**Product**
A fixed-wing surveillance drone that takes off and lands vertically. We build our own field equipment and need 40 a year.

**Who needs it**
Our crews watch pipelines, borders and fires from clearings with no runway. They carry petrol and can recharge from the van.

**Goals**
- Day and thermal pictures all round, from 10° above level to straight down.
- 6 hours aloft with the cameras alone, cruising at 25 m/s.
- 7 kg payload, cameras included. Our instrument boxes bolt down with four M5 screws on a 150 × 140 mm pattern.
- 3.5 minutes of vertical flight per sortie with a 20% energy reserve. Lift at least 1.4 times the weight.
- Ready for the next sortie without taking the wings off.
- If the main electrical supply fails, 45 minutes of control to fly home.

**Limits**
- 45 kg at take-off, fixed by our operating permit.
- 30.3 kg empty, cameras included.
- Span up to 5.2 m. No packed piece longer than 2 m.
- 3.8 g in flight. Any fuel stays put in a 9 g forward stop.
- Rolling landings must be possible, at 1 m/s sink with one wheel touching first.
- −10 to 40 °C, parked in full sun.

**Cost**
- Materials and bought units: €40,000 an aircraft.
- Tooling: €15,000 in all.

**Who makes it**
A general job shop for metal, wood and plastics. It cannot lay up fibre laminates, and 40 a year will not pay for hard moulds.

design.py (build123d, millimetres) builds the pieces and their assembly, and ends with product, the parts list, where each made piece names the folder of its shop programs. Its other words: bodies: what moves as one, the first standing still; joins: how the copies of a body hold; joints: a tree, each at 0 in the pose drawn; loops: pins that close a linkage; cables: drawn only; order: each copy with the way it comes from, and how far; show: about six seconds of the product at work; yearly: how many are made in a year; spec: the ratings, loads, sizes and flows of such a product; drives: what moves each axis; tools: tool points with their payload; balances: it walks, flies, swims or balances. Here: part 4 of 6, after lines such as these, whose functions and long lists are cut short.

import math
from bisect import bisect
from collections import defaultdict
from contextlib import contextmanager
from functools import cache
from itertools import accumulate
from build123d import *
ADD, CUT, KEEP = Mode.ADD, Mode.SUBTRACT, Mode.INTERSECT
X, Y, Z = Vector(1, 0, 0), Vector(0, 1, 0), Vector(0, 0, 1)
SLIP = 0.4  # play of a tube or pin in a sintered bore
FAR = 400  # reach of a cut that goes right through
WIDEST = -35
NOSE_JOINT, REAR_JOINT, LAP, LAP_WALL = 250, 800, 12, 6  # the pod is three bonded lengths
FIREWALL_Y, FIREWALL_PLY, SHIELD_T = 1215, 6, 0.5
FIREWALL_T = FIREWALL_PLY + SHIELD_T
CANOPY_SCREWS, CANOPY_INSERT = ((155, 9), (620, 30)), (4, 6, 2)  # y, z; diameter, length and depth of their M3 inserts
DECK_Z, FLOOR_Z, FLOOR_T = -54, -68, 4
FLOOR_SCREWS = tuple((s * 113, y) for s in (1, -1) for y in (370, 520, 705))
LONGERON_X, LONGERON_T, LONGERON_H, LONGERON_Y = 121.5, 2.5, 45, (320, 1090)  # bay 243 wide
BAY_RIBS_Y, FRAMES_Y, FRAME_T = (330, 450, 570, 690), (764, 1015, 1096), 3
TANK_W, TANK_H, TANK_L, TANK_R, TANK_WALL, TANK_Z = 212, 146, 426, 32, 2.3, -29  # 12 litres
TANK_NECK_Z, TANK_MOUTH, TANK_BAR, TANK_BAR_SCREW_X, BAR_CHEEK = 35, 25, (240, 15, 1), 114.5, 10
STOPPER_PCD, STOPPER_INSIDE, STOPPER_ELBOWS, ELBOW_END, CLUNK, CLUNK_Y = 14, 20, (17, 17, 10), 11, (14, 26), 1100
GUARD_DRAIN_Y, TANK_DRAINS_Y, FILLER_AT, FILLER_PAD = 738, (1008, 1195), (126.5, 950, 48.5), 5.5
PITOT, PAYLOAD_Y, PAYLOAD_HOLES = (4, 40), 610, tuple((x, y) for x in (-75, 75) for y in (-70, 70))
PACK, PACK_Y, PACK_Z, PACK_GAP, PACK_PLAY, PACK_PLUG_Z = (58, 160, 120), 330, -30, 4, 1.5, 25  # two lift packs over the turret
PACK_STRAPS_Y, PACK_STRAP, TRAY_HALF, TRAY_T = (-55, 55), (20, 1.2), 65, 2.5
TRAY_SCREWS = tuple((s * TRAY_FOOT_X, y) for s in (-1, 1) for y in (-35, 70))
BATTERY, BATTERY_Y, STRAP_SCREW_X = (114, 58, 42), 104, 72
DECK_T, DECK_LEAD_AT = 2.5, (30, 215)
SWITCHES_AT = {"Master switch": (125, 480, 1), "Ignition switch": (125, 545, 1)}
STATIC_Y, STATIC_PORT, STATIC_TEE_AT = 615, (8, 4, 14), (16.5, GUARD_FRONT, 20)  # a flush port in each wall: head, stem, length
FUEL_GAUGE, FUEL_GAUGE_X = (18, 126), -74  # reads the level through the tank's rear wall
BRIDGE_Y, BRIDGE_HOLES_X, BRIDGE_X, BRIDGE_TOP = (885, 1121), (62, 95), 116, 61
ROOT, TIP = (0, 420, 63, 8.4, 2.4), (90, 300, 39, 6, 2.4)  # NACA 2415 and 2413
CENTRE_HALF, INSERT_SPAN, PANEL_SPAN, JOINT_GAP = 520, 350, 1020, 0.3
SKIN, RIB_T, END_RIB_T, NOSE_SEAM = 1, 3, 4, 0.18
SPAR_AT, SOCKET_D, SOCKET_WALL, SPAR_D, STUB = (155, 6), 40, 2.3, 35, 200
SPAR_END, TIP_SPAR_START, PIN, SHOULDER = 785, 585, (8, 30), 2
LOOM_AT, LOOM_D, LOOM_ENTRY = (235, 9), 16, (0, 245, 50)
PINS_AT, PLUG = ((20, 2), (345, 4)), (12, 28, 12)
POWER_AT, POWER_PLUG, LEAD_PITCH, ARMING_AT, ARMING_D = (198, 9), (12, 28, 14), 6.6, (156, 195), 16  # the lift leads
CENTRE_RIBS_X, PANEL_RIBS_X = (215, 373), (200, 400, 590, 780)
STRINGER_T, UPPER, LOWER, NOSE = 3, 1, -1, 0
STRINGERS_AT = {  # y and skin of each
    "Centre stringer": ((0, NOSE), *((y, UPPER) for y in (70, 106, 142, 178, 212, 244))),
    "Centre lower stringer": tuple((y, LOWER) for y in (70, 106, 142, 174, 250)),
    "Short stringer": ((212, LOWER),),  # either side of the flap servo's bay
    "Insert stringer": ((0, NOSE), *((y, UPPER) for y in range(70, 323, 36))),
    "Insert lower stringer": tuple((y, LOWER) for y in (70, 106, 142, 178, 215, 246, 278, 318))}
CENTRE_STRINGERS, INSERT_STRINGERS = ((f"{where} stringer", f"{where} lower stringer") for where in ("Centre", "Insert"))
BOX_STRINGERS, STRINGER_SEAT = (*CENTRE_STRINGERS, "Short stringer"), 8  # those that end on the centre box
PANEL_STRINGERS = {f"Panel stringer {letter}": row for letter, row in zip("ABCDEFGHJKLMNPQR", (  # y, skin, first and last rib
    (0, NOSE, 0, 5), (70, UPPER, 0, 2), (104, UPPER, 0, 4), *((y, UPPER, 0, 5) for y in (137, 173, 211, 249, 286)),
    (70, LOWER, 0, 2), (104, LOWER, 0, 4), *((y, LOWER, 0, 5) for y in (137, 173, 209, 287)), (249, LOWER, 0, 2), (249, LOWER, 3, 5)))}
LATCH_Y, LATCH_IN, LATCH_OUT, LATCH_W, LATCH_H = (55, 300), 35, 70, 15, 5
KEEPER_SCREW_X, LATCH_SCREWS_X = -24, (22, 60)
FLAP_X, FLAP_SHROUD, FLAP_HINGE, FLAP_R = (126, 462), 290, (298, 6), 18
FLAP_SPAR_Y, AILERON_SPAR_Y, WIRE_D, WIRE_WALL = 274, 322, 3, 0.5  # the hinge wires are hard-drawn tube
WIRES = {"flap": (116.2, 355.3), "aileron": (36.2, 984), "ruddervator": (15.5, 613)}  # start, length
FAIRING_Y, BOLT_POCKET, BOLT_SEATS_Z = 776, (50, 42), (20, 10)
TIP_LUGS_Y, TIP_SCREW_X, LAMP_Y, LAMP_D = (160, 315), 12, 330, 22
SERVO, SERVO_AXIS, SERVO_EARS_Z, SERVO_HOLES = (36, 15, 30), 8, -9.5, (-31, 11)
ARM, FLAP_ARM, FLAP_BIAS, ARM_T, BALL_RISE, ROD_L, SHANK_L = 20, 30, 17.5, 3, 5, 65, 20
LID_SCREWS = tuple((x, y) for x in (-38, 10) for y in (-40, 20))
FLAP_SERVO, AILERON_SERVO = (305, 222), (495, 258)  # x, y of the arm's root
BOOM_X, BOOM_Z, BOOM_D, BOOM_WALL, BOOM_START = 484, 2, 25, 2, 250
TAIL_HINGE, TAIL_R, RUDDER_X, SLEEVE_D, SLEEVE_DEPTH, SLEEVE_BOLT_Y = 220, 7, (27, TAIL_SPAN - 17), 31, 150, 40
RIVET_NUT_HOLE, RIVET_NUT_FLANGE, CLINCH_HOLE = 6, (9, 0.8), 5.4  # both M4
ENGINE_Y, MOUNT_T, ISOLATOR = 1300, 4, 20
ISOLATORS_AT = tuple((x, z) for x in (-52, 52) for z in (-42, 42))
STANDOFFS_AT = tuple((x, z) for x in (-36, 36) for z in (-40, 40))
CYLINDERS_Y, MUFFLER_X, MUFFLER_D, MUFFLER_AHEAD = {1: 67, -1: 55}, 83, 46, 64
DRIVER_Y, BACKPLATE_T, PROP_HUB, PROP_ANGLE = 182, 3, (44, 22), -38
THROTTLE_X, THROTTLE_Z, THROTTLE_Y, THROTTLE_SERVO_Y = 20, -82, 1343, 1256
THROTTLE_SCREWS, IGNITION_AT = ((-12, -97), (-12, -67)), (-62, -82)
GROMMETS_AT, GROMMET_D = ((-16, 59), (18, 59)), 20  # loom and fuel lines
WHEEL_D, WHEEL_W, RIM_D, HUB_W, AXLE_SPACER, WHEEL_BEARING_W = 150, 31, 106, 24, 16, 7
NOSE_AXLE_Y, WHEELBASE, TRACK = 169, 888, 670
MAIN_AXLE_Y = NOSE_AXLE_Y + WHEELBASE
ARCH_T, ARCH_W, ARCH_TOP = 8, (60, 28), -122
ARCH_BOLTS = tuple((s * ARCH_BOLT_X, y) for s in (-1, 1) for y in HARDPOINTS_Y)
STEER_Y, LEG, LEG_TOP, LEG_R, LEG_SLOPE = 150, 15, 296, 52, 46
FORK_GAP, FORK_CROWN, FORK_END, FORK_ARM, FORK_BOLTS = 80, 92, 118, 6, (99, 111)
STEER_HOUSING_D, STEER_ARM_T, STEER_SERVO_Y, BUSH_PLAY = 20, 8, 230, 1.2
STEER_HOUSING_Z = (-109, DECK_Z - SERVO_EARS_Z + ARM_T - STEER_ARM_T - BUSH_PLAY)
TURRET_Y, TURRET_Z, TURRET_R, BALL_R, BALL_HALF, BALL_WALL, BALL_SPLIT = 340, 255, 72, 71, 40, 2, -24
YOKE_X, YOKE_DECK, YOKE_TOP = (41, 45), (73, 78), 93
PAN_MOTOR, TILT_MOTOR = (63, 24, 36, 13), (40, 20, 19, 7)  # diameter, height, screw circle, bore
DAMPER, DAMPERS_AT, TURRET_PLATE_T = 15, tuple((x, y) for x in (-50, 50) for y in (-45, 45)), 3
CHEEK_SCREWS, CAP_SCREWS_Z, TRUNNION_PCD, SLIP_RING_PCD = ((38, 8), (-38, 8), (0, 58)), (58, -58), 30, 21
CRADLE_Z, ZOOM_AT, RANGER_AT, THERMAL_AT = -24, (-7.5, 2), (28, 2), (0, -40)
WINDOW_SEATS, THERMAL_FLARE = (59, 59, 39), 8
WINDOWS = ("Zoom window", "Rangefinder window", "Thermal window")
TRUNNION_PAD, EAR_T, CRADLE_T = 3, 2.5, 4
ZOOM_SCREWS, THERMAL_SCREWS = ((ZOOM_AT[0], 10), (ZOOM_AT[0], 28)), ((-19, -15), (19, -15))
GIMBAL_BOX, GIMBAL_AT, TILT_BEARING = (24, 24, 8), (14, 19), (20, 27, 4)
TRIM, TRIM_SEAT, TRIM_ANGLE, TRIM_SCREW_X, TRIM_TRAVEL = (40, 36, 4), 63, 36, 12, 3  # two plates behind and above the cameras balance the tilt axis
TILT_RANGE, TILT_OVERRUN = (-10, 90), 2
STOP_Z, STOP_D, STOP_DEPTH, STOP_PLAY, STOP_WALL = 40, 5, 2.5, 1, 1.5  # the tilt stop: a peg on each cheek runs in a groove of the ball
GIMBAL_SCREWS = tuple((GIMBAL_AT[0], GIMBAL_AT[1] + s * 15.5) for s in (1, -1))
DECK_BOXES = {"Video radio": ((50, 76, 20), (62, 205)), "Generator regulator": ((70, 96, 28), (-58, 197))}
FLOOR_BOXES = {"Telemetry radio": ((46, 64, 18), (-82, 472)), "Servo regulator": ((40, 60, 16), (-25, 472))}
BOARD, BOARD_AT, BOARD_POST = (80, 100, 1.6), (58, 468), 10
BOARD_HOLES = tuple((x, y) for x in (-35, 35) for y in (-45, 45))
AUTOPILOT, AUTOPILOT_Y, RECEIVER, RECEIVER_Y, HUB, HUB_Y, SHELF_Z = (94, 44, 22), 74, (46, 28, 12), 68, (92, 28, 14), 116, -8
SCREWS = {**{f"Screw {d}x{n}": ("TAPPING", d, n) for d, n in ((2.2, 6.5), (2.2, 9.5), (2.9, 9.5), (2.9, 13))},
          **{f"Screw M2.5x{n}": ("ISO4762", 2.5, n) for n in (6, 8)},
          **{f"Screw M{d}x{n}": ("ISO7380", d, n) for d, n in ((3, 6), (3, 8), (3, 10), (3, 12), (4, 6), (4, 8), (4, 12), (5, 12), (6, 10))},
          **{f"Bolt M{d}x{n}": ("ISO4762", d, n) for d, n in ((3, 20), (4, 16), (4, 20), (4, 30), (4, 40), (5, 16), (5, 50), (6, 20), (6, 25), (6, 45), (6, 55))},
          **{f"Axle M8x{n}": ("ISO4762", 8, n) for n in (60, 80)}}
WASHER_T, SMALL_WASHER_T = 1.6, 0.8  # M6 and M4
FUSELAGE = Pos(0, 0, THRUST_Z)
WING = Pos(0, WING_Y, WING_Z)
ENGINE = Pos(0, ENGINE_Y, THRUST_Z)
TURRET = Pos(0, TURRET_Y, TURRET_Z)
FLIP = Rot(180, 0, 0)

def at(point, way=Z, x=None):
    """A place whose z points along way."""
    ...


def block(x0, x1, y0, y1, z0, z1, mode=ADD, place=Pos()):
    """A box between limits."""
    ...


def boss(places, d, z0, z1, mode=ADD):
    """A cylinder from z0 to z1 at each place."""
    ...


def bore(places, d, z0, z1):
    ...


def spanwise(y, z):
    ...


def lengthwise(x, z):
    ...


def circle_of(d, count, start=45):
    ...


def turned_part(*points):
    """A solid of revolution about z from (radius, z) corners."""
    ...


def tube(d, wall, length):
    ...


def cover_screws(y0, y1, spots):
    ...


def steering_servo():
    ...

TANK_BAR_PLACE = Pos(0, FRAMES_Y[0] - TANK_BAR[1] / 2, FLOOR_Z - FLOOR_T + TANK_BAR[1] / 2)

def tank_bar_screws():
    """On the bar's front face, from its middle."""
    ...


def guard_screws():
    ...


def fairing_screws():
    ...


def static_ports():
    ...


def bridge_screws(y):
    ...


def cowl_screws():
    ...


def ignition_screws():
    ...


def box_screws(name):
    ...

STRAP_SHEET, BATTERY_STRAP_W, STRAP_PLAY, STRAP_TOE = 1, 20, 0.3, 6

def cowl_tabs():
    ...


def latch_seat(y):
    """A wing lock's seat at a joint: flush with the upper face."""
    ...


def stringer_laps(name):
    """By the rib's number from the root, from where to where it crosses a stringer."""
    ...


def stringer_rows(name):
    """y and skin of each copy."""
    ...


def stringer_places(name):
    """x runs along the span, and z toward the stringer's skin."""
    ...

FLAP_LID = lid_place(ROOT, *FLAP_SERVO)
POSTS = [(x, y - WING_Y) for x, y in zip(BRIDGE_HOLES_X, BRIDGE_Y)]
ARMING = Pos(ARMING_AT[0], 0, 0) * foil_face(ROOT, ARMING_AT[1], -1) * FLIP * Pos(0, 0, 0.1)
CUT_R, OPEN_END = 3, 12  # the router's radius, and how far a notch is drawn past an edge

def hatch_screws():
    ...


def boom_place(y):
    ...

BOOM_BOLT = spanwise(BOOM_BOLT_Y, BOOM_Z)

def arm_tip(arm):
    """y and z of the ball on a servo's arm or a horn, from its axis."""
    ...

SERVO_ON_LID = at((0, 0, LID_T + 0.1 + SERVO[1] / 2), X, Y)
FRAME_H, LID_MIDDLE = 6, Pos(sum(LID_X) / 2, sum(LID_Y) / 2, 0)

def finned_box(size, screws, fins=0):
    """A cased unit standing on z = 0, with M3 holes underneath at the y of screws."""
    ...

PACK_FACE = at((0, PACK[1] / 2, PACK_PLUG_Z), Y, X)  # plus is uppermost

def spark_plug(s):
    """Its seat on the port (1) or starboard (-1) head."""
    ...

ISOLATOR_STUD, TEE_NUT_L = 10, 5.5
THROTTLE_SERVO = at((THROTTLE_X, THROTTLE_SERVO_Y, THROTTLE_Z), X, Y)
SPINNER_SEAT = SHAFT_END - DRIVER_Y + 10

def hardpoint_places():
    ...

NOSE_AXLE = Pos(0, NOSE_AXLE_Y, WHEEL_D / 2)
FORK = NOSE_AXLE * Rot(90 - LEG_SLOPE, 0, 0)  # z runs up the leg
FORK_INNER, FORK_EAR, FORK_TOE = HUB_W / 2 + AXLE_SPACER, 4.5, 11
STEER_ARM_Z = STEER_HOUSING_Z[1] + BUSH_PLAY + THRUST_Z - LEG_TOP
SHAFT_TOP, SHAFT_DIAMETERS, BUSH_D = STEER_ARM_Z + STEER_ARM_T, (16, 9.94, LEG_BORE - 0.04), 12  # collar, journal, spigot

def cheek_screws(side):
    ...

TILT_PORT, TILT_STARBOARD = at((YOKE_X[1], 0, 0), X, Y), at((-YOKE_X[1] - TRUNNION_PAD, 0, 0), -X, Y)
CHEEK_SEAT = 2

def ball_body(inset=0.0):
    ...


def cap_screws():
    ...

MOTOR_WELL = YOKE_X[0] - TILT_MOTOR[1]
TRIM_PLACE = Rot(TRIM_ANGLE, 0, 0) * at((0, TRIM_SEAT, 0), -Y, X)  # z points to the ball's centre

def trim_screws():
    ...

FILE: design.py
def stop_grooves(wall=0.0):
    """The blind arcs in the ball's sides, which end just past the tilt's range; with a wall, the ribs that they lie in."""
    (low, high), depth = TILT_RANGE, STOP_DEPTH + STOP_PLAY + wall
    with BuildLine() as path:
        CenterArc((0, 0), STOP_Z, 90 - high - TILT_OVERRUN, high - low + 2 * TILT_OVERRUN)
    with BuildPart() as grooves:
        with BuildSketch(Plane.YZ.offset(BALL_HALF)):
            SlotArc(path.wire(), STOP_D + 2 * (STOP_PLAY + wall))
        extrude(amount=-depth)
        mirror(about=Plane.YZ)
    return grooves.part


def make_ball_shell():
    axis = spanwise(0, 0)
    with BuildPart() as room:  # motor well, bearing seat, cradle rails, the stop's ribs and the trim weight's pads
        add(ball_body(BALL_WALL))
        add(stop_grooves(STOP_WALL), mode=CUT)
        for p in trim_screws():
            block(-3.5, 3.5, -8, 8, -10, 0, CUT, p)
        boss(axis, TILT_MOTOR[0] + 6, MOTOR_WELL - 2.5, FAR, CUT)
        boss(axis, TILT_BEARING[1] + 6, -FAR, TILT_BEARING[2] + 1.5 - BALL_HALF, CUT)
        for s in (1, -1):
            block(s * 32, s * FAR, -FAR, 42, CRADLE_Z - CRADLE_T - 2.5, CRADLE_Z + 2.3, CUT)
        boss(cap_screws(), 8, -14, 0, CUT)
        for z in CAP_SCREWS_Z:
            block(-2, 2, -FAR, BALL_SPLIT + 11, z, 2 * z, CUT)
    with BuildPart() as shell:
        add(ball_body())
        add(room.part, mode=CUT)
        block(-FAR, FAR, -FAR, BALL_SPLIT, -FAR, FAR, CUT)
        add(stop_grooves(), mode=CUT)
        bore(axis, TILT_MOTOR[0] + 2, MOTOR_WELL, FAR)
        bore([TILT_PORT * p for p in circle_of(TILT_MOTOR[2], 4)], 2.8, -30, 0)
        bore(axis, TILT_BEARING[1] - 2, -FAR, 0)
        bore(axis, TILT_BEARING[1] + SLIP, -FAR, TILT_BEARING[2] - BALL_HALF)  # the 6704 bearing is bedded in epoxy
        block(-36.2, 36.2, -FAR, 40.2, CRADLE_Z - CRADLE_T - 0.15, CRADLE_Z + 0.15, CUT)
        bore(cap_screws(), 1.8, -11, 0)
        bore(trim_screws(), 2.3, -5.8, 1)
    return shell.part


def window_places():
    """Seats of the zoom, rangefinder and thermal windows, each square to its lens; z looks out."""
    return [at((x, -seat, z), -Y, X) for (x, z), seat in zip((ZOOM_AT, RANGER_AT, THERMAL_AT), WINDOW_SEATS)]


def window(k, grow, z0, z1, flare=0):
    with BuildPart() as pane:
        with BuildSketch(Plane.XY.offset(z0)):
            if k < 2:
                Circle((22, 9)[k] + grow)
            else:
                SlotOverall(66 + 2 * grow, 20 + 2 * grow)
        extrude(amount=z1 - z0, taper=-flare)
    return pane.part


def make_window(k):
    return window(k, 0, 0, 2)


def make_ball_cap():
    thermal = window_places()[2]
    with BuildPart() as room:
        add(ball_body(BALL_WALL))
        block(-FAR, FAR, -FAR, FAR, -2, FAR, CUT, window_places()[0])
        add(thermal * window(2, 1.6, -2, 30, THERMAL_FLARE), mode=CUT)
        boss(cap_screws(), 8, -4, 30, CUT)
        for s in (1, -1):  # stops for the cradle
            block(s * 32, s * FAR, BALL_SPLIT - 6, 0, CRADLE_Z - CRADLE_T - 2.5, CRADLE_Z + 2.3, CUT)
    with BuildPart() as cap:
        add(ball_body())
        add(room.part, mode=CUT)
        block(-FAR, FAR, BALL_SPLIT, FAR, -FAR, FAR, CUT)
        for k, place in enumerate(window_places()):
            add(place * window(k, 0.15, 0, 20), mode=CUT)
            add(place * window(k, -2, -2.5, 1), mode=CUT)
        add(thermal * window(2, 0.15, 2, 32, THERMAL_FLARE), mode=CUT)  # the hood stays out of the thermal camera's view
        bore(cap_screws(), 2.5, -4, 30)
        bore(cap_screws(), 4.8, 0, 30)
    return cap.part


TRUNNION_FLANGE, TRUNNION_BORE = (38, 3), 12
TRUNNION_STEPS = ((22, YOKE_X[1] + TRUNNION_PAD - BALL_HALF), (TILT_BEARING[0], YOKE_X[1] + TRUNNION_PAD - BALL_HALF + TILT_BEARING[2]))  # diameter, depth


def make_trunnion():
    (flange, t), ((d1, z1), (d2, z2)), r = TRUNNION_FLANGE, TRUNNION_STEPS, TRUNNION_BORE / 2
    with BuildPart() as trunnion:
        add(turned_part((r, t), (flange / 2, t), (flange / 2, 0), (d1 / 2, 0), (d1 / 2, -z1), (d2 / 2, -z1), (d2 / 2, 0.4 - z2), (d2 / 2 - 0.4, -z2), (r, -z2)))
        bore(circle_of(TRUNNION_PCD, 3, 30), 2.8, -1, t)
    return trunnion.part


def make_cable_bush():
    r, length = TRUNNION_BORE / 2, TRUNNION_FLANGE[1] + TRUNNION_STEPS[1][1]
    return turned_part((r - 1.5, 1), (r + 2, 1), (r + 2, 0), (r - 0.05, 0), (r - 0.05, -length - 0.1), (r + 0.4, -length - 0.1), (r - 0.3, -length - 1.2), (r - 1.5, -length - 1.2))


def make_cradle():
    with BuildPart() as cradle:
        with BuildSketch():
            Polygon((-36, 40), (-36, BALL_SPLIT + 0.2), (36, BALL_SPLIT + 0.2), (36, 40), align=None)
            with Locations(*ZOOM_SCREWS):
                Circle(1.7, mode=CUT)
            with Locations(*THERMAL_SCREWS, *GIMBAL_SCREWS):
                Circle(1.25, mode=CUT)
            for x, y, width, length in ((-22, 14, 16, 38), (0, -9, 20, 18), (14, 19, 24, 20)):  # lightening
                with Locations((x, y)):
                    RectangleRounded(width, length, 4, mode=CUT)
        extrude(amount=-CRADLE_T)
    return cradle.part


def make_zoom_camera():
    """30x block camera with a rangefinder on its side."""
    with BuildPart() as camera:
        block(ZOOM_AT[0] - 23, ZOOM_AT[0] + 23, -46, 38, CRADLE_Z, 28)
        boss(lengthwise(*ZOOM_AT), 38, -56, -46)
        block(ZOOM_AT[0], RANGER_AT[0] + 8, -44, -27, RANGER_AT[1] - 9, RANGER_AT[1] + 9)
        boss(lengthwise(*RANGER_AT), 13, -55, -44)
        bore([Pos(x, y, CRADLE_Z) for x, y in ZOOM_SCREWS], 3, 0, 5)
    return camera.part


def make_thermal_camera():
    top = CRADLE_Z - CRADLE_T
    with BuildPart() as camera:
        block(-14, 14, -32, -2, top - 21, top)
        block(-23, 23, -20, -10, top - EAR_T, top)
        boss(lengthwise(*THERMAL_AT), 15, -36, -32)
        bore([Pos(x, y, top) for x, y in THERMAL_SCREWS], 2.8, -3, 1)
    return camera.part


def make_gimbal_controller():
    """Hangs under the cradle, so that its gyro moves with the cameras."""
    (width, length, height), place = GIMBAL_BOX, Pos(*GIMBAL_AT, CRADLE_Z - CRADLE_T)
    with BuildPart() as unit:
        block(-width / 2, width / 2, -length / 2, length / 2, -height, 0, ADD, place)
        block(-4, 4, -length / 2 - 7, length / 2 + 7, -EAR_T, 0, ADD, place)
        bore([Pos(x, y, CRADLE_Z - CRADLE_T) for x, y in GIMBAL_SCREWS], 2.8, -3, 1)
    return unit.part


def make_gimbal_stator(size, thread, slip_ring=False):
    """Base, core and encoder of a hollow-shaft gimbal motor; the mounting face is z = 0."""
    d, h, screws, hole = size
    with BuildPart() as stator:
        add(turned_part((hole / 2, 0), (d / 2, 0), (d / 2, 6), (d / 2 - 3.5, 6), (d / 2 - 3.5, h - 5.2), (hole / 2, h - 5.2)))
        bore(circle_of(screws, 4), thread, 0, 6)
        if slip_ring:
            bore(circle_of(SLIP_RING_PCD, 2, 0), 2.5, 0, 6)
    return stator.part


def make_gimbal_rotor(size, thread):
    d, h, screws, hole = size
    with BuildPart() as rotor:
        add(turned_part((d / 2 - 3.4, 6.2), (d / 2, 6.2), (d / 2, h), (hole / 2, h), (hole / 2, h - 5), (d / 2 - 3.4, h - 5)))
        bore(circle_of(screws, 4), thread, h - 4.5, h)
    return rotor.part


def make_turret_plate():
    with BuildPart() as plate:
        with BuildSketch():
            RectangleRounded(118, 108, 9)
            with Locations((0, 62), (0, -62), (68, 0), (-68, 0)):
                Circle(27, mode=CUT)
            Circle(14.3, mode=CUT)  # the slip ring comes out with the turret
            with Locations(*DAMPERS_AT):
                Circle(2.25, mode=CUT)
            with PolarLocations(PAN_MOTOR[2] / 2, 4, 45):
                Circle(1.7, mode=CUT)
        extrude(amount=TURRET_PLATE_T)
    return plate.part


def make_slip_ring_body():
    """z = 0 is the flange's underside."""
    with BuildPart() as body:
        add(turned_part((0, EAR_T), (14, EAR_T), (14, 0), (6.2, 0), (6.2, -20), (4.05, -20), (4.05, -4), (0, -4)))
        bore(circle_of(SLIP_RING_PCD, 2, 0), 2.8, -1, 3)
    return body.part


def make_slip_ring_rotor():
    return turned_part((0, -4.1), (4, -4.1), (4, -33), (0, -33))


# ================================================================ Bought parts
def make_screw(standard, d, length):
    """A cap screw, a button head or a pan-head tapping screw; the shank points to -z."""
    head = {"ISO4762": "cap", "ISO7380": "button", "TAPPING": "pan"}[standard]
    if head == "cap":
        r, h = {2.5: 2.25, 3: 2.75, 4: 3.5, 5: 4.25, 6: 5, 8: 6.5}[d], d
        crown, tip = [(r, h * 0.9), (r - h * 0.1, h)], [(d * 0.38, -length), (d / 2, d * 0.12 - length)]
    elif head == "button":
        r, h = {3: 2.85, 4: 3.8, 5: 4.75, 6: 5.25}[d], d * 0.55
        crown, tip = [(r, h * 0.15), (r * 0.85, h * 0.5), (r * 0.45, h)], [(d * 0.38, -length), (d / 2, d * 0.12 - length)]
    else:
        r, h = d * 0.95, d * 0.83
        crown, tip = [(r, h * 0.58), (r * 0.66, h)], [(d * 0.1, -length), (d / 2, d * 0.8 - length)]
    with BuildPart() as screw:
        add(turned_part((0, -length), *tip, (d / 2, 0), (r, 0), *crown, (0, h)))
        with BuildSketch(Plane.XY.offset(h)):
            if head == "pan":
                Rectangle(d, d * 0.22)
                Rectangle(d * 0.22, d)
            else:
                RegularPolygon(d * (0.4 if head == "cap" else 0.31), 6, major_radius=False)
        extrude(amount=-h * 0.55, mode=CUT)
    return screw.part


def make_nut(d, flats, height, collar=0.0):
    with BuildPart() as nut:
        with BuildSketch():
            RegularPolygon(flats / 2, 6, major_radius=False)
        extrude(amount=height)
        if collar:
            boss(Pos(), flats * 0.92, height, height + collar)
        bore(Pos(), d, 0, height + collar)
    return nut.part


def make_ring(inside, outside, height):
    return tube(outside, (outside - inside) / 2, height)


def make_insert(thread, d, length):
    """A heat-set insert, drawn at the size of its hole."""
    return turned_part((thread / 2, 0), (d / 2, 0), (d / 2, -length), (thread / 2, -length))


def make_rivet_nut():
    """The bulge that setting raises behind the wall is left off"""
    (flange, t), r = RIVET_NUT_FLANGE, RIVET_NUT_HOLE / 2
    return turned_part((2, t), (flange / 2, t), (flange / 2, 0), (r, 0), (r, -9), (2, -9))


def make_clinch_nut():
    return turned_part((2, 2), (3.95, 2), (3.95, 0), (CLINCH_HOLE / 2, 0), (CLINCH_HOLE / 2, -0.9), (2, -0.9))


def make_pushrod():
    return turned_part((0, 0), (1.5, 0), (1.5, -ROD_L), (0, -ROD_L))


def make_module(size):
    return finned_box(size, ())


def make_pin(d, length):
    c = d / 10
    return turned_part((0, 0), (d / 2 - c, 0), (d / 2, c), (d / 2, length - c), (d / 2 - c, length), (0, length))


def make_servo():
    """15 mm digital servo; the output's axis is z, and z = 0 the underside of its arm."""
    length, width, height = SERVO
    with BuildPart() as case:
        block(SERVO_AXIS - length, SERVO_AXIS, -width / 2, width / 2, -1.5 - height, -1.5)
        fillet(case.edges().filter_by(Axis.Z), 1.5)
        block(SERVO_HOLES[0] - 3, SERVO_HOLES[1] + 3, -width / 2, width / 2, SERVO_EARS_Z, SERVO_EARS_Z + 2)
        boss(Pos(), 11, -1.5, -0.3)
        bore(Pos(), 5.96, -6, 0)
        bore([Pos(x, 0, SERVO_EARS_Z) for x in SERVO_HOLES], 2.5, -1, 3)
    return case.part


def lever_arm(reach):
    with BuildPart() as arm:
        with BuildSketch():
            Circle(5)
            with Locations((reach / 2, 0)):
                SlotCenterToCenter(reach, 7.5)
            with Locations((reach, 0)):
                Circle(1.5, mode=CUT)
        extrude(amount=ARM_T)
    return arm.part


def make_servo_arm(reach):
    """The servo's 25-tooth output shaft with its clamped arm."""
    with BuildPart() as output:
        add(lever_arm(reach))
        boss(Pos(), 5.9, -5.9, 0)
    return output.part


def make_ball_stud():
    with BuildPart() as stud:
        add(turned_part((0, -ARM_T), (1.5, -ARM_T), (1.5, 0), (2.8, 0), (2.8, 1.6), (1.4, 1.6), (1.4, BALL_RISE), (0, BALL_RISE)))
        with Locations((0, 0, BALL_RISE)):
            Sphere(2.5)
    return stud.part


def make_ball_socket():
    """Origin at the ball's centre; the shank runs along x."""
    with BuildPart() as socket:
        boss(Pos(), 9, -1.8, 1.8)
        boss(spanwise(0, 0), 5.5, 3.5, SHANK_L)
        Sphere(2.53, mode=CUT)
        bore(spanwise(0, 0), 3, 5.5, SHANK_L)
    return socket.part


def make_latch():
    """Flush draw latch, shut; x = 0 is the joint."""
    with BuildPart() as latch:
        with BuildSketch():
            with Locations(((LATCH_OUT - 15) / 2, 0)):
                RectangleRounded(LATCH_OUT + 15, LATCH_W, CUT_R)
        extrude(amount=LATCH_H)
        block(-16, 0.5, -LATCH_W, LATCH_W, 0, 0.6, CUT)
        for s in (1, -1):
            block(-16, -2, s * 3, s * LATCH_W, 0, LATCH_H, CUT)
        block(-11.5, -8.5, -4, 4, 0, 3.5, CUT)  # the hook's throat
        block(30, 52, -4, 4, LATCH_H - 1.2, LATCH_H, CUT)  # finger trigger
        bore([Pos(x, 0, 0) for x in LATCH_SCREWS_X], 3.2, 0, LATCH_H)
        bore([Pos(x, 0, 0) for x in LATCH_SCREWS_X], 6, LATCH_H / 2, LATCH_H)
    return latch.part


def make_keeper():
    with BuildPart() as keeper:
        with BuildSketch():
            with Locations(((-LATCH_IN - 3) / 2, 0)):
                RectangleRounded(LATCH_IN - 3, LATCH_W, CUT_R)
        extrude(amount=LATCH_H)
        block(-15.5, 0, -3.2, 3.2, 0, LATCH_H, CUT)
        boss(lengthwise(-10, 2), 3, -4, 4)
        bore(Pos(KEEPER_SCREW_X, 0, 0), 3.2, 0, LATCH_H)
        bore(Pos(KEEPER_SCREW_X, 0, 0), 6, LATCH_H / 2, LATCH_H)
    return keeper.part


def make_connector(male):
    """Blind-mate nine-way connector, whose tapered tongue floats in its body; x = 0 is its mating face, the body lies on +x."""
    with BuildPart() as half:
        block(0, PLUG[0], -PLUG[1] / 2, PLUG[1] / 2, -PLUG[2] / 2, PLUG[2] / 2)
        if male:
            block(-6, 0, -10, 10, -3.5, 3.5)
            chamfer(half.faces().sort_by(Axis.X)[0].edges(), 1.5)
        else:
            block(0, 7, -10.15, 10.15, -3.65, 3.65, CUT)
            chamfer(half.faces().sort_by(Axis.X)[0].inner_wires()[0].edges(), 1)
    return half.part


def make_lamp():
    with BuildPart() as lamp:
        with BuildSketch(Plane.XZ):
            with BuildLine():
                dome = RadiusArc((LAMP_D / 2, 0.6), (0, 6), -14)
                Polyline(dome @ 1, (0, -4), (LAMP_D / 2 - 3, -4), (LAMP_D / 2 - 3, 0.6), dome @ 0)
            make_face()
        revolve(axis=Axis.Z)
    return lamp.part


def make_pack(size):
    with BuildPart() as pack:
        Box(*size)
        fillet(pack.edges(), 3)
    return pack.part


def make_toggle():
    with BuildPart() as switch:
        block(-6.5, 6.5, -4, 4, -13, -3)
        block(-5, 5, -0.4, 0.4, -18, -13)
        boss(Pos(), 6, -3, 5)
        boss(Pos(), 3, 5, 14.5)
    return switch.part


def make_ignition():
    with BuildPart() as unit:
        block(-24, 24, -17, 17, 0, 22)
        fillet(unit.edges().filter_by(Axis.Z), 4)
        block(-34, 34, -6, 6, 0, EAR_T)
        bore([Pos(x - IGNITION_AT[0], 0, 0) for x, _ in ignition_screws()], 3.4, 0, EAR_T)
    return unit.part


def make_power_board():
    with BuildPart() as board:
        with BuildSketch():
            Rectangle(*BOARD[:2])
            with Locations(*BOARD_HOLES):
                Circle(1.6, mode=CUT)
        extrude(amount=BOARD[2])
    return board.part


# ================================================================ Where each copy goes, and in what order
PLACES, BODIES, STEPS = defaultdict(list), defaultdict(list), [[]]
JOINS, JOINTS, LOOPS, DRIVES = [], [], [], []
HANDED = ("boom rib", "insert frame", "insert rib", "insert upper skin", "insert lower skin", "panel upper skin", "panel lower skin", "root rib",
          "tip rib", "wing tip", "winglet", "flap", "inner aileron", "outer aileron", "ruddervator", "servo lid", "tail panel", "tail socket", "lamp")
END_FOR_END = (*STRINGERS_AT, *PANEL_STRINGERS, "Aileron spar", "Servo", "Servo arm", "Flap servo", "Flap servo arm", "Ball socket", "Wing latch", "Latch keeper",
               "Wing plug", "Wing socket", "Turret cheek")  # these serve on both sides turned round
side = 1


def hand():
    return "Port" if side > 0 else "Starboard"


def across(v):
    """A port-side point or direction, on the side that is being built."""
    return Vector(side * Vector(v).X, Vector(v).Y, Vector(v).Z)


def xyz(v):
    return [round(c, 4) + 0.0 for c in across(v)]


def z_of(place):
    return Plane(place).z_dir


def both_sides():
    global side
    for side in (1, -1):
        yield side
    side = 1


def new_copy(name, place, body="frame"):
    name, plane = f"{hand()} {name}" if name in HANDED else name, Plane(place)
    PLACES[name].append(at(across(plane.origin), across(plane.z_dir), across(plane.x_dir) * (1 if name in END_FOR_END else side)))
    copy = f"{name}-{len(PLACES[name])}"
    BODIES[body].append(copy)
    return copy


def step(copies, way=None, travel=0):
    """way: the direction that they come from, or a list of moves from their place outward."""
    how = {} if way is None else {"path": [xyz(w) for w in way]} if isinstance(way, list) else {"from": xyz(way), "travel": travel}
    STEPS[-1].append({"put": list(copies), **how})


def join(copy, how, *others):
    JOINS.extend([copy, other, how] for other in others)


def fit(name, place, way=None, travel=0, body="frame", **joins):
    copy = new_copy(name, place, body)
    step([copy], way, travel)
    for how, others in joins.items():
        join(copy, how, *([others] if isinstance(others, str) else others))
    return copy


def fit_unit(parts, way=None, travel=0):
    """A bought unit: (name, place, body) of each of its parts."""
    copies = [new_copy(*part) for part in parts]
    step(copies, way, travel)
    return copies

def fasten(name, places, body="frame", travel=None):
    """Screws, nuts or washers, each along its own axis."""
    by_way, copies = defaultdict(list), []
    for place in [places] if isinstance(places, Location) else places:
        copies.append(new_copy(name, place, body))
        by_way[tuple(round(c, 4) for c in z_of(place))].append(copies[-1])
    for way, batch in by_way.items():
        step(batch, way, travel or SCREWS[name][2] + 1)
    return copies


@contextmanager
def aside(name, way=None, travel=0):
    """What is built on the bench first, and then goes in as one."""
    STEPS.append([])
    yield
    steps = STEPS.pop()
    name = f"{name} {sum(len(copies) for copies in PLACES.values())}"
    STEPS[-1].append({"group": name, "steps": steps})
    step([f"@{name}"], way, travel)


def hinge(name, place, on="frame", span=None, **more):
    """A joint about the z of place; it moves the body of the same name."""
    JOINTS.append({"name": name, "type": "hinge", "on": on, "moves": name, "at": xyz(place.position), "axis": xyz(z_of(place) * side),
                   **({"range": list(span)} if span else {}), **more})
    return name


def drive(joint, by, rated, peak, speed):
    DRIVES.append({"joint": joint, "by": list(by), "rated": rated, "peak": peak, "speed": speed})


def up(z):
    return Pos(0, 0, z)


SERVO_RATING = (1.2, 2.5, 400)


def mount_servo(name, place, arm_way, span, kind="Servo"):
    """A servo by its two ears; gives the seat of the ball stud on its arm."""
    arm = at(place.position, z_of(place), arm_way)
    drive(hinge(name, place, span=span), fit_unit([(kind, place), (f"{kind} arm", arm, name)], z_of(place), 35), *SERVO_RATING)
    fasten("Screw 2.2x6.5", [place * Pos(x, 0, SERVO_EARS_Z + 2) for x in SERVO_HOLES])
    return arm * Pos(FLAP_ARM if kind == "Flap servo" else ARM, 0, ARM_T)


def pushrod(servo, stud, driven, horn_stud):
    """An M3 rod with a jam nut and a ball link at each end; with equal arms it makes a parallelogram."""
    rod, way = f"{servo} rod", z_of(stud)
    a, b = ((p * up(BALL_RISE)).position for p in (stud, horn_stud))
    along = (b - a).normalized()
    with aside("pushrod", way, ARM_T + 2):
        fit("Pushrod", at((a + b) / 2 + along * ROD_L / 2, along), body=rod)
        for ball, inward in ((a, along), (b, -along)):
            fit("Jam nut", at(ball + inward * SHANK_L, inward, way.cross(inward)), -inward, SHANK_L, rod)
        fit_unit([("Ball stud", stud, servo), ("Ball socket", at(a, way, along), rod)], -along, 16)
        fit_unit([("Ball stud", horn_stud, driven), ("Ball socket", at(b, way, -along), rod)], along, 16)
    JOINTS.append({"name": rod, "type": "hinge", "on": servo, "moves": rod, "at": xyz(a), "axis": xyz(way * side)})
    LOOPS.append({"between": [rod, driven], "type": "ball", "at": xyz(b), "axis": xyz(way * side)})


def fit_horn(panel, hinge_at, x, arm, surface, body):
    return fit("Flap horn" if arm == FLAP_ARM else "Control horn", panel * Pos(x + ARM_T / 2, *hinge_at), -z_of(panel), 25, body, glue=surface)


def fit_surface_servo(name, panel, lid, hinge_at, surface, span, arm=ARM):
    """The lid with its servo goes in from below, and is linked to the surface's horn."""
    place, spanward = panel * lid, Plane(panel).x_dir
    with aside("servo lid", -z_of(place), 25):
        servo = place * SERVO_ON_LID
        arm_way = (panel * Pos(0, *arm_tip(arm))).position - panel.position
        kind = "Flap servo" if arm == FLAP_ARM else "Servo"
        drive(hinge(name, servo, span=span), fit_unit([(kind, servo), (f"{kind} arm", at(servo.position, spanward, arm_way), name)]), *SERVO_RATING)
        fit("servo lid", place, -z_of(place), 35)
        fasten("Screw 2.2x6.5", [servo * Pos(x, 0, SERVO_EARS_Z + 2) for x in SERVO_HOLES])
    fasten("Screw 2.2x6.5", [place * Pos(x, y, 0) * FLIP for x, y in LID_SCREWS])
    horn = panel * Pos(lid.position.X + ARM_T, *hinge_at) * Pos(0, *arm_tip(arm))
    pushrod(name, at(servo.position + arm_way + spanward * ARM_T, spanward), surface, at(horn.position, spanward))


def build_wheel(name, axle, on):
    """Hub, tyre and two 608 bearings with a spacer between them; axle: the wheel's middle."""
    hinge(name, axle, on)
    hub, _ = fit_unit([("Wheel hub", axle, name), ("Tyre", axle, name)])
    for face in (axle, axle * FLIP):
        seat = face * up(HUB_W / 2 - WHEEL_BEARING_W)
        outer, _ = fit_unit([("Wheel bearing outer ring", seat, name), ("Wheel bearing inner ring", seat, on)], z_of(face), 9)
        join(outer, "press", hub)
        if face is axle:
            fit("Bearing spacer", axle * up(WHEEL_BEARING_W - HUB_W / 2), -z_of(axle), 20, on)


STOPPER = at((0, FRAMES_Y[0] - 12, TANK_Z + TANK_NECK_Z), -Y, X)
CLUNK_PLACE = at((0, CLUNK_Y, TANK_Z - TANK_H / 2 + TANK_WALL + CLUNK[0] / 2), Y)


def build_fuselage():
    bay = fit("Bay section", FUSELAGE)
    longerons = [fit("Longeron", FUSELAGE * Pos(LONGERON_X + LONGERON_T / 2, LONGERON_Y[0], WIDEST), Y, 500, glue=bay) for _ in both_sides()]
    nose = fit("Nose section", FUSELAGE, -Y, LAP + 5, glue=bay)
    rear = fit("Rear section", FUSELAGE, Y, 300, glue=[bay, *longerons])
    for y in FRAMES_Y:
        fit("Tank pad", FUSELAGE * Pos(0, y, 0), Y, FIREWALL_Y + 25 - y, glue=bay if y < REAR_JOINT else rear)
    for section, (y0, y1) in ((nose, (0, NOSE_JOINT)), (bay, (NOSE_JOINT, REAR_JOINT))):
        for p in cover_screws(y0, y1, CANOPY_SCREWS):
            fit("Insert M3", FUSELAGE * p * up(-CANOPY_INSERT[2]), z_of(p), 12, press=section)
    filler = FUSELAGE * at(FILLER_AT, X, Y)
    fit("Fuel filler", filler, X, 28)
    fasten("Filler nut", filler * up(-FILLER_PAD) * FLIP, travel=22)
    for p in hardpoint_places():
        fit("Gear hardpoint", FUSELAGE * p, Z, 250, glue=rear)
    fit("Pitot tube", FUSELAGE * lengthwise(0, WIDEST), -Y, PITOT[1] + 5, glue=nose)
    for y in BRIDGE_Y:
        fit("Wing bridge", FUSELAGE * Pos(0, y, BRIDGE_TOP), Z, 130)
        fasten("Screw M4x12", [FUSELAGE * p for p in bridge_screws(y)])
    with aside("tank", [Y * -474, Z * 260]):
        tank = fit("Fuel tank", FUSELAGE * Pos(0, FRAMES_Y[0], TANK_Z))
        fit("Fuel clunk", FUSELAGE * CLUNK_PLACE, [Z * (STOPPER.position.Z - CLUNK_PLACE.position.Z), Y * -400], rests=tank)
        fit("Tank stopper", FUSELAGE * STOPPER, -Y, 25, press=tank)
    fit("Tank bar", FUSELAGE * TANK_BAR_PLACE, [Z * 17, Y * -85, Z * 200])
    for p in tank_bar_screws():
        fit("Screw 2.9x13", FUSELAGE * TANK_BAR_PLACE * p * up(BAR_CHEEK), [Y * -20, X * (-p.position.X / 2), Z * 220])
    guard = fit("Fuel guard", FUSELAGE, [Y * -80, Z * 180])
    fasten("Screw 2.9x9.5", [FUSELAGE * p * up(2) for p in guard_screws()])
    fit("Hose tee", FUSELAGE * at(STATIC_TEE_AT, -Y, X), [Y * -40, Z * 150], glue=guard)
    for p in static_ports():
        fit("Static port", FUSELAGE * p, z_of(p), STATIC_PORT[2] + 3, glue=bay)
    return nose, rear


def build_steering(nose):
    column, body = FUSELAGE * Pos(0, STEER_Y, 0), "nose steering"
    hinge(body, column, span=(-30, 30))
    with aside("steering head", -Z, 90):
        housing = fit("Steering housing", column * up(STEER_HOUSING_Z[0]), glue=nose)
        for end in (column * up(STEER_HOUSING_Z[0]) * FLIP, column * up(STEER_HOUSING_Z[1])):
            fit("Steering bush", end, z_of(end), 12, press=housing)
    top = Pos(0, STEER_Y, LEG_TOP)
    shaft = fit("Steering shaft", top, -Z, 120, body)
    arm = fit("Steering arm", top * up(STEER_ARM_Z), Z, 12, body)
    fit("Arm pin", top * lengthwise(0, STEER_ARM_Z + STEER_ARM_T / 2) * up(-10), Y, 22, body, press=[arm, shaft])
    servo = FUSELAGE * steering_servo()
    stud = mount_servo("steering servo", servo, X, (-30, 30))
    pushrod("steering servo", stud, body, top * Pos(ARM, 0, SHAFT_TOP))


def build_nose_leg():
    body, top = "nose steering", Pos(0, STEER_Y, LEG_TOP)
    fit("Nose leg", top, -Z, LEG + 3, body)
    fasten("Bolt M3x20", top * spanwise(0, -LEG / 2) * up(LEG / 2), body)
    fasten("Lock nut M3", top * spanwise(0, -LEG / 2) * FLIP * up(LEG / 2), body, 8)
    fit("Nose fork", FORK, -z_of(FORK), 30, body)
    ear = LEG / 2 + 0.1 + FORK_EAR
    fasten("Bolt M4x30", [FORK * spanwise(0, z) * up(ear) for z in FORK_BOLTS], body)
    fasten("Lock nut M4", [FORK * spanwise(0, z) * FLIP * up(ear) for z in FORK_BOLTS], body, 12)
    axle = NOSE_AXLE * spanwise(0, 0)
    with aside("nose wheel", -z_of(FORK), 100):
        build_wheel("nose wheel", axle, body)
    for face in (axle, axle * FLIP):
        fit("Axle spacer", face * up(HUB_W / 2), -z_of(FORK), 100, body)
    fasten("Axle M8x80", axle * up(FORK_INNER + FORK_ARM), body)
    fasten("Lock nut M8", axle * FLIP * up(FORK_INNER + FORK_ARM), body, 14)


def build_main_gear():
    top = FUSELAGE * Pos(0, MAIN_AXLE_Y, ARCH_TOP)
    fit("Gear arch", top, -Z, 30)
    seats = [top * Pos(x, y, -ARCH_T) * FLIP for x, y in ARCH_BOLTS]
    fasten("Washer M6", seats, travel=5)
    fasten("Bolt M6x25", [p * up(WASHER_T) for p in seats])
    for _ in both_sides():
        axle = at((TRACK / 2, MAIN_AXLE_Y, WHEEL_D / 2), X)
        with aside("main wheel", X, 30):
            build_wheel(f"{hand().lower()} wheel", axle, "frame")
            fasten("Axle M8x60", axle * up(HUB_W / 2))
            fit("Axle spacer", axle * FLIP * up(HUB_W / 2), -X, 40)
        fasten("Lock nut M8", axle * FLIP * up(HUB_W / 2 + AXLE_SPACER + ARCH_T), travel=14)


PACK_SEAT = FUSELAGE * Pos(0, PACK_Y, PACK_Z)
PACK_MIDDLE = PACK_SEAT * Pos((PACK[0] + PACK_GAP) / 2, 0, PACK[2] / 2)


def build_bay():
    floor, under = FUSELAGE * up(FLOOR_Z), up(-FLOOR_T) * FLIP
    with aside("bay floor", [Z * 12, Y * -30, Z * 230]):
        fit("Bay floor", floor)
        for name, (_, (x, y)) in FLOOR_BOXES.items():
            fit(name, floor * Pos(x, y, 0), Z, 10)
            fasten("Screw M3x10", [floor * Pos(x, y, 0) * under for x, y in box_screws(name)])
        posts = [floor * Pos(*BOARD_AT) * Pos(x, y, 0) for x, y in BOARD_HOLES]
        fasten("Board post", posts, travel=10)
        fasten("Screw M3x8", [p * under for p in posts])
        fit("Power board", floor * Pos(*BOARD_AT, BOARD_POST), Z, 10)
        fasten("Screw M3x6", [p * up(BOARD_POST + BOARD[2]) for p in posts])
        dampers = [floor * Pos(x, TURRET_Y + y, 0) for x, y in DAMPERS_AT]
        fasten("Turret damper", dampers, travel=10)
        fasten("Screw M4x8", [p * under for p in dampers])
        fit("Turret plate", floor * Pos(0, TURRET_Y, DAMPER), Z, 10)
        fasten("Screw M4x6", [p * up(DAMPER + TURRET_PLATE_T) for p in dampers])
        tray = fit("Pack tray", PACK_SEAT, Z, 30)
        fasten("Screw 2.9x13", [floor * Pos(x, PACK_Y + y, 0) * under for x, y in TRAY_SCREWS])
    fasten("Screw 2.9x9.5", [floor * Pos(x, y, 0) for x, y in FLOOR_SCREWS])
    for name, spot in SWITCHES_AT.items():
        fit(name, FUSELAGE * at(spot, X, Y), [X * -50, Z * 160])
        fasten("Switch nut", FUSELAGE * at(spot, X, Y), travel=18)
    deck = FUSELAGE * Pos(0, BATTERY_Y, DECK_Z)
    fit("Buffer battery", deck * up(BATTERY[2] / 2), Z, 170)
    fit("Battery strap", deck, [Z * 40, Y * 70, Z * 150])
    fasten("Screw 2.9x9.5", [deck * Pos(s * STRAP_SCREW_X, 0, STRAP_SHEET) for s in (1, -1)])
    for name, (_, (x, y)) in DECK_BOXES.items():
        fit(name, FUSELAGE * Pos(x, y, DECK_Z), [Z * 25, X * -x, Z * 160])
        fasten("Screw M3x8", [FUSELAGE * Pos(x, y, DECK_Z - DECK_T) * FLIP for x, y in box_screws(name)])
    return tray


def load_packs(tray):
    """The lift packs go in and out under the canopy, with the wings on."""
    packs = [fit("Lift battery", PACK_MIDDLE, Z, 180) for _ in both_sides()]
    for y in PACK_STRAPS_Y:
        strap = new_copy("Pack strap", PACK_SEAT * Pos(0, y, 0))
        STEPS[-1].append({"put": [strap], "in_place": "threaded"})
        join(strap, "tie", tray, *packs)
    for _, pack in zip(both_sides(), packs):
        fit("Pack monitor", PACK_MIDDLE, [Y * 15, Z * 145], press=pack)
        fit("Pack socket", PACK_MIDDLE * PACK_FACE, [Y * 15, Z * 110], press=pack)


def build_turret():
    pan, tilt = hinge("turret pan", TURRET), hinge("turret tilt", TURRET * spanwise(0, 0), "turret pan", TILT_RANGE)
    head, axis = TURRET * up(YOKE_TOP + PAN_MOTOR[1]), TURRET * TILT_PORT
    with aside("turret", -Z, 80):
        yoke = fit("Turret yoke", TURRET, body=pan)
        drive(pan, fit_unit([("Pan stator", head * FLIP), ("Pan rotor", head * FLIP, pan)], Z, 10), 0.3, 0.6, 120)
        fasten("Screw M3x8", [TURRET * up(YOKE_TOP - 4) * p * FLIP for p in circle_of(PAN_MOTOR[2], 4)], pan, 20)
        _, rotor = fit_unit([("Slip ring", head), ("Slip ring rotor", head, pan)], Z, 36)
        join(rotor, "glue", yoke)
        fasten("Screw M2.5x6", [head * up(EAR_T) * p for p in circle_of(SLIP_RING_PCD, 2, 0)])
        with aside("ball", -Z, 150):
            shell = fit("Ball shell", TURRET, body=tilt)
            for k in range(2):
                fit("Trim weight", TURRET * TRIM_PLACE * up(k * TRIM[2]), [z_of(TRIM_PLACE) * 4, X * -5, Y * -80], body=tilt)
            for p in trim_screws():
                fit("Screw 2.9x13", TURRET * p * up(2 * TRIM[2]), [z_of(p) * 15, Y * -65], body=tilt)
            motor = axis * up(YOKE_X[0] - YOKE_X[1]) * FLIP
            drive(tilt, fit_unit([("Tilt stator", motor, pan), ("Tilt rotor", motor, tilt)], X, 25), 0.1, 0.2, 120)
            fasten("Screw M2.5x6", [motor * up(TILT_MOTOR[1] + 2.5) * p for p in circle_of(TILT_MOTOR[2], 4)], tilt)
            seat = TURRET * spanwise(0, 0) * up(-BALL_HALF)
            outer, _ = fit_unit([("Tilt bearing outer ring", seat, tilt), ("Tilt bearing inner ring", seat, pan)], -X, 9)
            join(outer, "glue", shell)
        fasten("Screw M2.5x8", [axis * p for p in circle_of(TILT_MOTOR[2], 4)], pan)
        trunnion = TURRET * TILT_STARBOARD
        journal = fit("Trunnion", trunnion, -X, 20, pan)
        fit("Cable bush", trunnion * up(TRUNNION_FLANGE[1]), -X, 22, pan, snap=journal)
        fasten("Screw 2.2x9.5", [trunnion * up(TRUNNION_FLANGE[1]) * p for p in circle_of(TRUNNION_PCD, 3, 30)], pan)
        with aside("cameras", -Y, 70):
            cradle = TURRET * up(CRADLE_Z)
            fit("Camera cradle", cradle, body=tilt)
            fit("Zoom camera", TURRET, Z, 10, tilt)
            fasten("Screw M3x8", [cradle * Pos(x, y, -CRADLE_T) * FLIP for x, y in ZOOM_SCREWS], tilt)
            fit("Thermal camera", TURRET, -Z, 10, tilt)
            fit("Gimbal controller", TURRET, -Z, 10, tilt)
            fasten("Screw M2.5x6", [cradle * Pos(x, y, -CRADLE_T - EAR_T) * FLIP for x, y in THERMAL_SCREWS + GIMBAL_SCREWS], tilt)
        cap = fit("Ball cap", TURRET, -Y, 40, tilt)
        fasten("Screw 2.2x6.5", [TURRET * p for p in cap_screws()], tilt, 20)
        for name, place in zip(WINDOWS, window_places()):
            fit(name, TURRET * place, z_of(place), 30, tilt, glue=cap)
        for _ in both_sides():
            fit("Turret cheek", TURRET, X, 10, pan)
            fasten("Screw 2.2x6.5", [TURRET * p * up(CHEEK_SEAT) for p in cheek_screws(1)], pan, 30)
    fasten("Screw M3x8", [head * up(TURRET_PLATE_T) * p for p in circle_of(PAN_MOTOR[2], 4)])


def build_engine(rear):
    crank, wall = ENGINE * at((0, 0, 0), Y, X), FUSELAGE * Pos(0, FIREWALL_Y, 0)
    front, plate = Pos(0, -FIREWALL_T, 0), wall * Pos(0, ISOLATOR, 0)
    lever = FUSELAGE * at((THROTTLE_X, THROTTLE_Y, THROTTLE_Z), X, -Z)
    pusher, throttle = hinge("pusher", crank), hinge("throttle", lever, span=(-37.5, 37.5))
    with aside("firewall", Y, 30):
        plywood = fit("Firewall", wall * Pos(0, -SHIELD_T, 0), glue=rear)
        fit("Firewall shield", wall, Y, 10, glue=plywood)
        fasten("Grommet", [wall * lengthwise(*p) for p in GROMMETS_AT], travel=12)
        for d, spots in ((6, ISOLATORS_AT), (3, ignition_screws() + THROTTLE_SCREWS)):  # so that all on the firewall comes off from the engine's side
            for p in spots:
                fit(f"Tee nut M{d}", wall * front * lengthwise(*p) * FLIP, -Y, 10, press=plywood)
        fit("Tank cushion", FUSELAGE * up(TANK_Z + 20), -Y, 10, glue=plywood)
        fit("Fuel gauge", FUSELAGE * Pos(FUEL_GAUGE_X, 0, TANK_Z), -Y, 10, glue=plywood)
    fasten("Engine isolator", [wall * lengthwise(*p) for p in ISOLATORS_AT], travel=ISOLATOR_STUD + 3)
    fit("Ignition unit", wall * at((IGNITION_AT[0], 0, IGNITION_AT[1]), Y, X), Y, 25)
    fasten("Screw M3x10", [wall * lengthwise(*p) * up(EAR_T) for p in ignition_screws()])
    fit("Throttle bracket", FUSELAGE, Y, 25)
    fasten("Screw M3x12", [wall * lengthwise(*p) * up(4) for p in THROTTLE_SCREWS])
    stud = mount_servo("throttle servo", FUSELAGE * THROTTLE_SERVO, -Z, (-37.5, 37.5))
    cans = [ENGINE * Pos(s * MUFFLER_X, y - MUFFLER_AHEAD, 0) for s, y in CYLINDERS_Y.items()]
    with aside("engine module", Y, 30):
        engine = fit_unit([("Engine", ENGINE), ("Crankshaft", crank, pusher), ("Generator stator", crank), ("Generator rotor", crank, pusher),
                           ("Throttle lever", lever, throttle), *(("Head sensor", ENGINE * spark_plug(s)) for s in CYLINDERS_Y), *(("Muffler", can) for can in cans)])
        for can, muffler in zip(cans, engine[-2:]):
            fit("Muffler sleeve", can, Z, 110, press=muffler)  # stretched on and tied
        drive(pusher, engine[:2], 4.2, 5, 45000)
        posts = [ENGINE * lengthwise(*p) for p in STANDOFFS_AT]
        fasten("Engine standoff", [p * FLIP for p in posts], travel=10)
        fasten("Bolt M5x16", [p * up(6) for p in posts])
        fit("Engine plate", plate, -Y, 10)
        fasten("Screw M5x12", [plate * lengthwise(*p) * FLIP for p in STANDOFFS_AT])
    fasten("Screw M6x10", [plate * lengthwise(*p) * up(MOUNT_T) for p in ISOLATORS_AT])
    pushrod("throttle servo", stud, throttle, lever * Pos(ARM, 0, ARM_T))
    fit("Lower cowl", FUSELAGE, -Z, 150)
    fit("Upper cowl", FUSELAGE, Z, 130)
    fasten("Screw 2.9x9.5", [FUSELAGE * p for p in cowl_screws() + cowl_tabs()])
    hub = crank * up(DRIVER_Y) * Rot(0, 0, PROP_ANGLE - 90)
    fit("Spinner backplate", hub, Y, 50, pusher)
    fit("Pusher propeller", hub * up(BACKPLATE_T), Y, 45, pusher)
    fasten("Washer M10", hub * up(BACKPLATE_T + PROP_HUB[1]), pusher, 20)
    fasten("Lock nut M10", hub * up(BACKPLATE_T + PROP_HUB[1] + 2), pusher, 18)
    fit("Spinner", hub, Y, 50, pusher)
    fasten("Bolt M4x20", hub * up(SPINNER_SEAT), pusher, 85)


def fit_keepers(joint, rib):
    """The inboard half of a wing joint: socket and latch keepers."""
    fit("Wing socket", joint * Pos(0, *LOOM_AT) * Rot(0, 0, 180), X, 15, glue=rib)
    for y in LATCH_Y:
        seat = joint * latch_seat(y)
        fit("Latch keeper", seat, z_of(seat), 10)
        fasten("Screw 2.9x9.5", seat * Pos(KEEPER_SCREW_X, 0, LATCH_H / 2), travel=14)


def fit_pins(joint, rib):
    """The outboard half: plug and incidence pins."""
    fit("Wing plug", joint * Pos(JOINT_GAP, *LOOM_AT), -X, 15, glue=rib)
    for p in PINS_AT:
        fit("Wing pin", joint * spanwise(*p) * up(JOINT_GAP - PIN[1] / 2), -X, 18, glue=rib)


def fit_latches(joint):
    for y in LATCH_Y:
        seat = joint * latch_seat(y)
        fit("Wing latch", seat, z_of(seat), 10)
        fasten("Screw 2.9x9.5", [seat * Pos(x, 0, LATCH_H / 2) for x in LATCH_SCREWS_X], travel=14)


def fit_stringers(names, panel, ribs, *skins):
    """The stringers under these skins, each into the notches of the ribs that it crosses."""
    rows = [(name, place, skin) for name in names for place, (_, skin) in zip(stringer_places(name), stringer_rows(name))]
    return [fit(name, panel * place, z_of(place), 25, glue=dict.fromkeys(ribs[k] for k in stringer_laps(name))) for name, place, skin in rows if skin in skins]


def hinge_wire(panel, hinge_at, kind, **joins):
    start, length = WIRES[kind]
    fit(f"{kind.capitalize()} wire", panel * spanwise(*hinge_at) * up(start), Plane(panel).x_dir, length + 60, **joins)


def power_face(x):
    return at((x, *POWER_AT), X, -Z)  # plus is foremost on both sides


def build_centre_wing():
    with aside("centre wing", Z, 80):
        box = fit("Centre box", WING)
        spar = fit("Centre spar", WING * spanwise(*SPAR_AT) * up(SHOULDER - CENTRE_HALF), X, 660, glue=box)
        bones, ends, rows, below, above = [box], [], [], [], []
        for _ in both_sides():
            ribs = [fit("Centre rib", WING * Pos(x, 0, 0), X, CENTRE_HALF - x + 5, glue=spar) for x in CENTRE_RIBS_X]
            ends.append(fit("boom rib", WING, X, 65, glue=spar))
            fit("Insert M4", WING * BOOM_BOLT * up(FLAP_X[1]) * FLIP, -X, 12, press=ends[-1])
            web = fit("Flap spar", WING * Pos(sum(FLAP_X) / 2, FLAP_SPAR_Y + RIB_T / 2, 0), Z, 50, glue=ribs)
            rows.append([box, *ribs, ends[-1]])
            bones += [*ribs, ends[-1], web, *fit_stringers(CENTRE_STRINGERS, WING, rows[-1], NOSE)]
            below += fit_stringers(BOX_STRINGERS, WING, rows[-1], LOWER)
            below += fit_stringers(["Short stringer"], WING * Pos(CENTRE_RIBS_X[1] + RIB_T / 2 - FLAP_X[0], 0, 0), rows[-1][2:], LOWER)
        lower = fit("Centre lower skin", WING, -Z, 50, glue=bones + below)
        for _, ribs in zip(both_sides(), rows):
            fit("Servo frame", WING * FLAP_LID * LID_MIDDLE, Z, 70, glue=lower)
            above += fit_stringers(CENTRE_STRINGERS, WING, ribs, UPPER)
            join(fit_unit([("Arming socket", WING * ARMING), ("Arming plug", WING * ARMING)], z_of(ARMING), 40)[0], "glue", box)
        fit("Centre upper skin", WING, Z, 60, glue=[*bones, *above, lower])
        for _, rib in zip(both_sides(), ends):
            flap = hinge(f"{hand().lower()} flap", WING * spanwise(*FLAP_HINGE) * up(FLAP_SERVO[0]), span=(-35, 0))
            with aside("flap", Y, 60):
                fit_horn(WING, FLAP_HINGE, FLAP_SERVO[0], FLAP_ARM, fit("flap", WING * Pos(0, *FLAP_HINGE), body=flap), flap)
            hinge_wire(WING, FLAP_HINGE, "flap")
            fit_surface_servo(f"{flap} servo", WING, FLAP_LID, FLAP_HINGE, flap, (-35, 0), FLAP_ARM)
            fit_keepers(WING * Pos(CENTRE_HALF, 0, 0), rib)
            fit("Power socket", WING * power_face(CENTRE_HALF), X, 15, glue=rib)
            fit("Tail receptacle", WING * boom_place(BOOM_START), Y, ROOT[1] - BOOM_START + 12, glue=rib)
        autopilot = fit("Autopilot", WING * Pos(0, AUTOPILOT_Y, SHELF_Z), Z, 55, glue=box)
        fit("Servo hub", WING * Pos(0, HUB_Y, SHELF_Z), Z, 55, glue=box)
        fit("Satellite receiver", WING * Pos(0, RECEIVER_Y, SHELF_Z + AUTOPILOT[2]), Z, 35, glue=autopilot)
    for (x, y), z, bolt in zip(POSTS, BOLT_SEATS_Z, ("Bolt M6x55", "Bolt M6x45")):
        seats = [WING * Pos(s * x, y, z) for s in (1, -1)]
        fasten("Washer M6", seats, travel=30)
        fasten(bolt, [p * up(WASHER_T) for p in seats], travel=80)
    fit("Wing hatch", WING, Z, 30)
    fasten("Screw 2.9x9.5", [WING * p for p in hatch_screws()] + [FUSELAGE * p for p in fairing_screws()])


def boom_bolt(place):
    head, nut = place * up(SLEEVE_D / 2), place * FLIP * up(SLEEVE_D / 2)
    fasten("Washer M4", [head, nut], travel=6)
    fasten("Bolt M4x40", head * up(SMALL_WASHER_T))
    fasten("Lock nut M4", nut * up(SMALL_WASHER_T), travel=12)
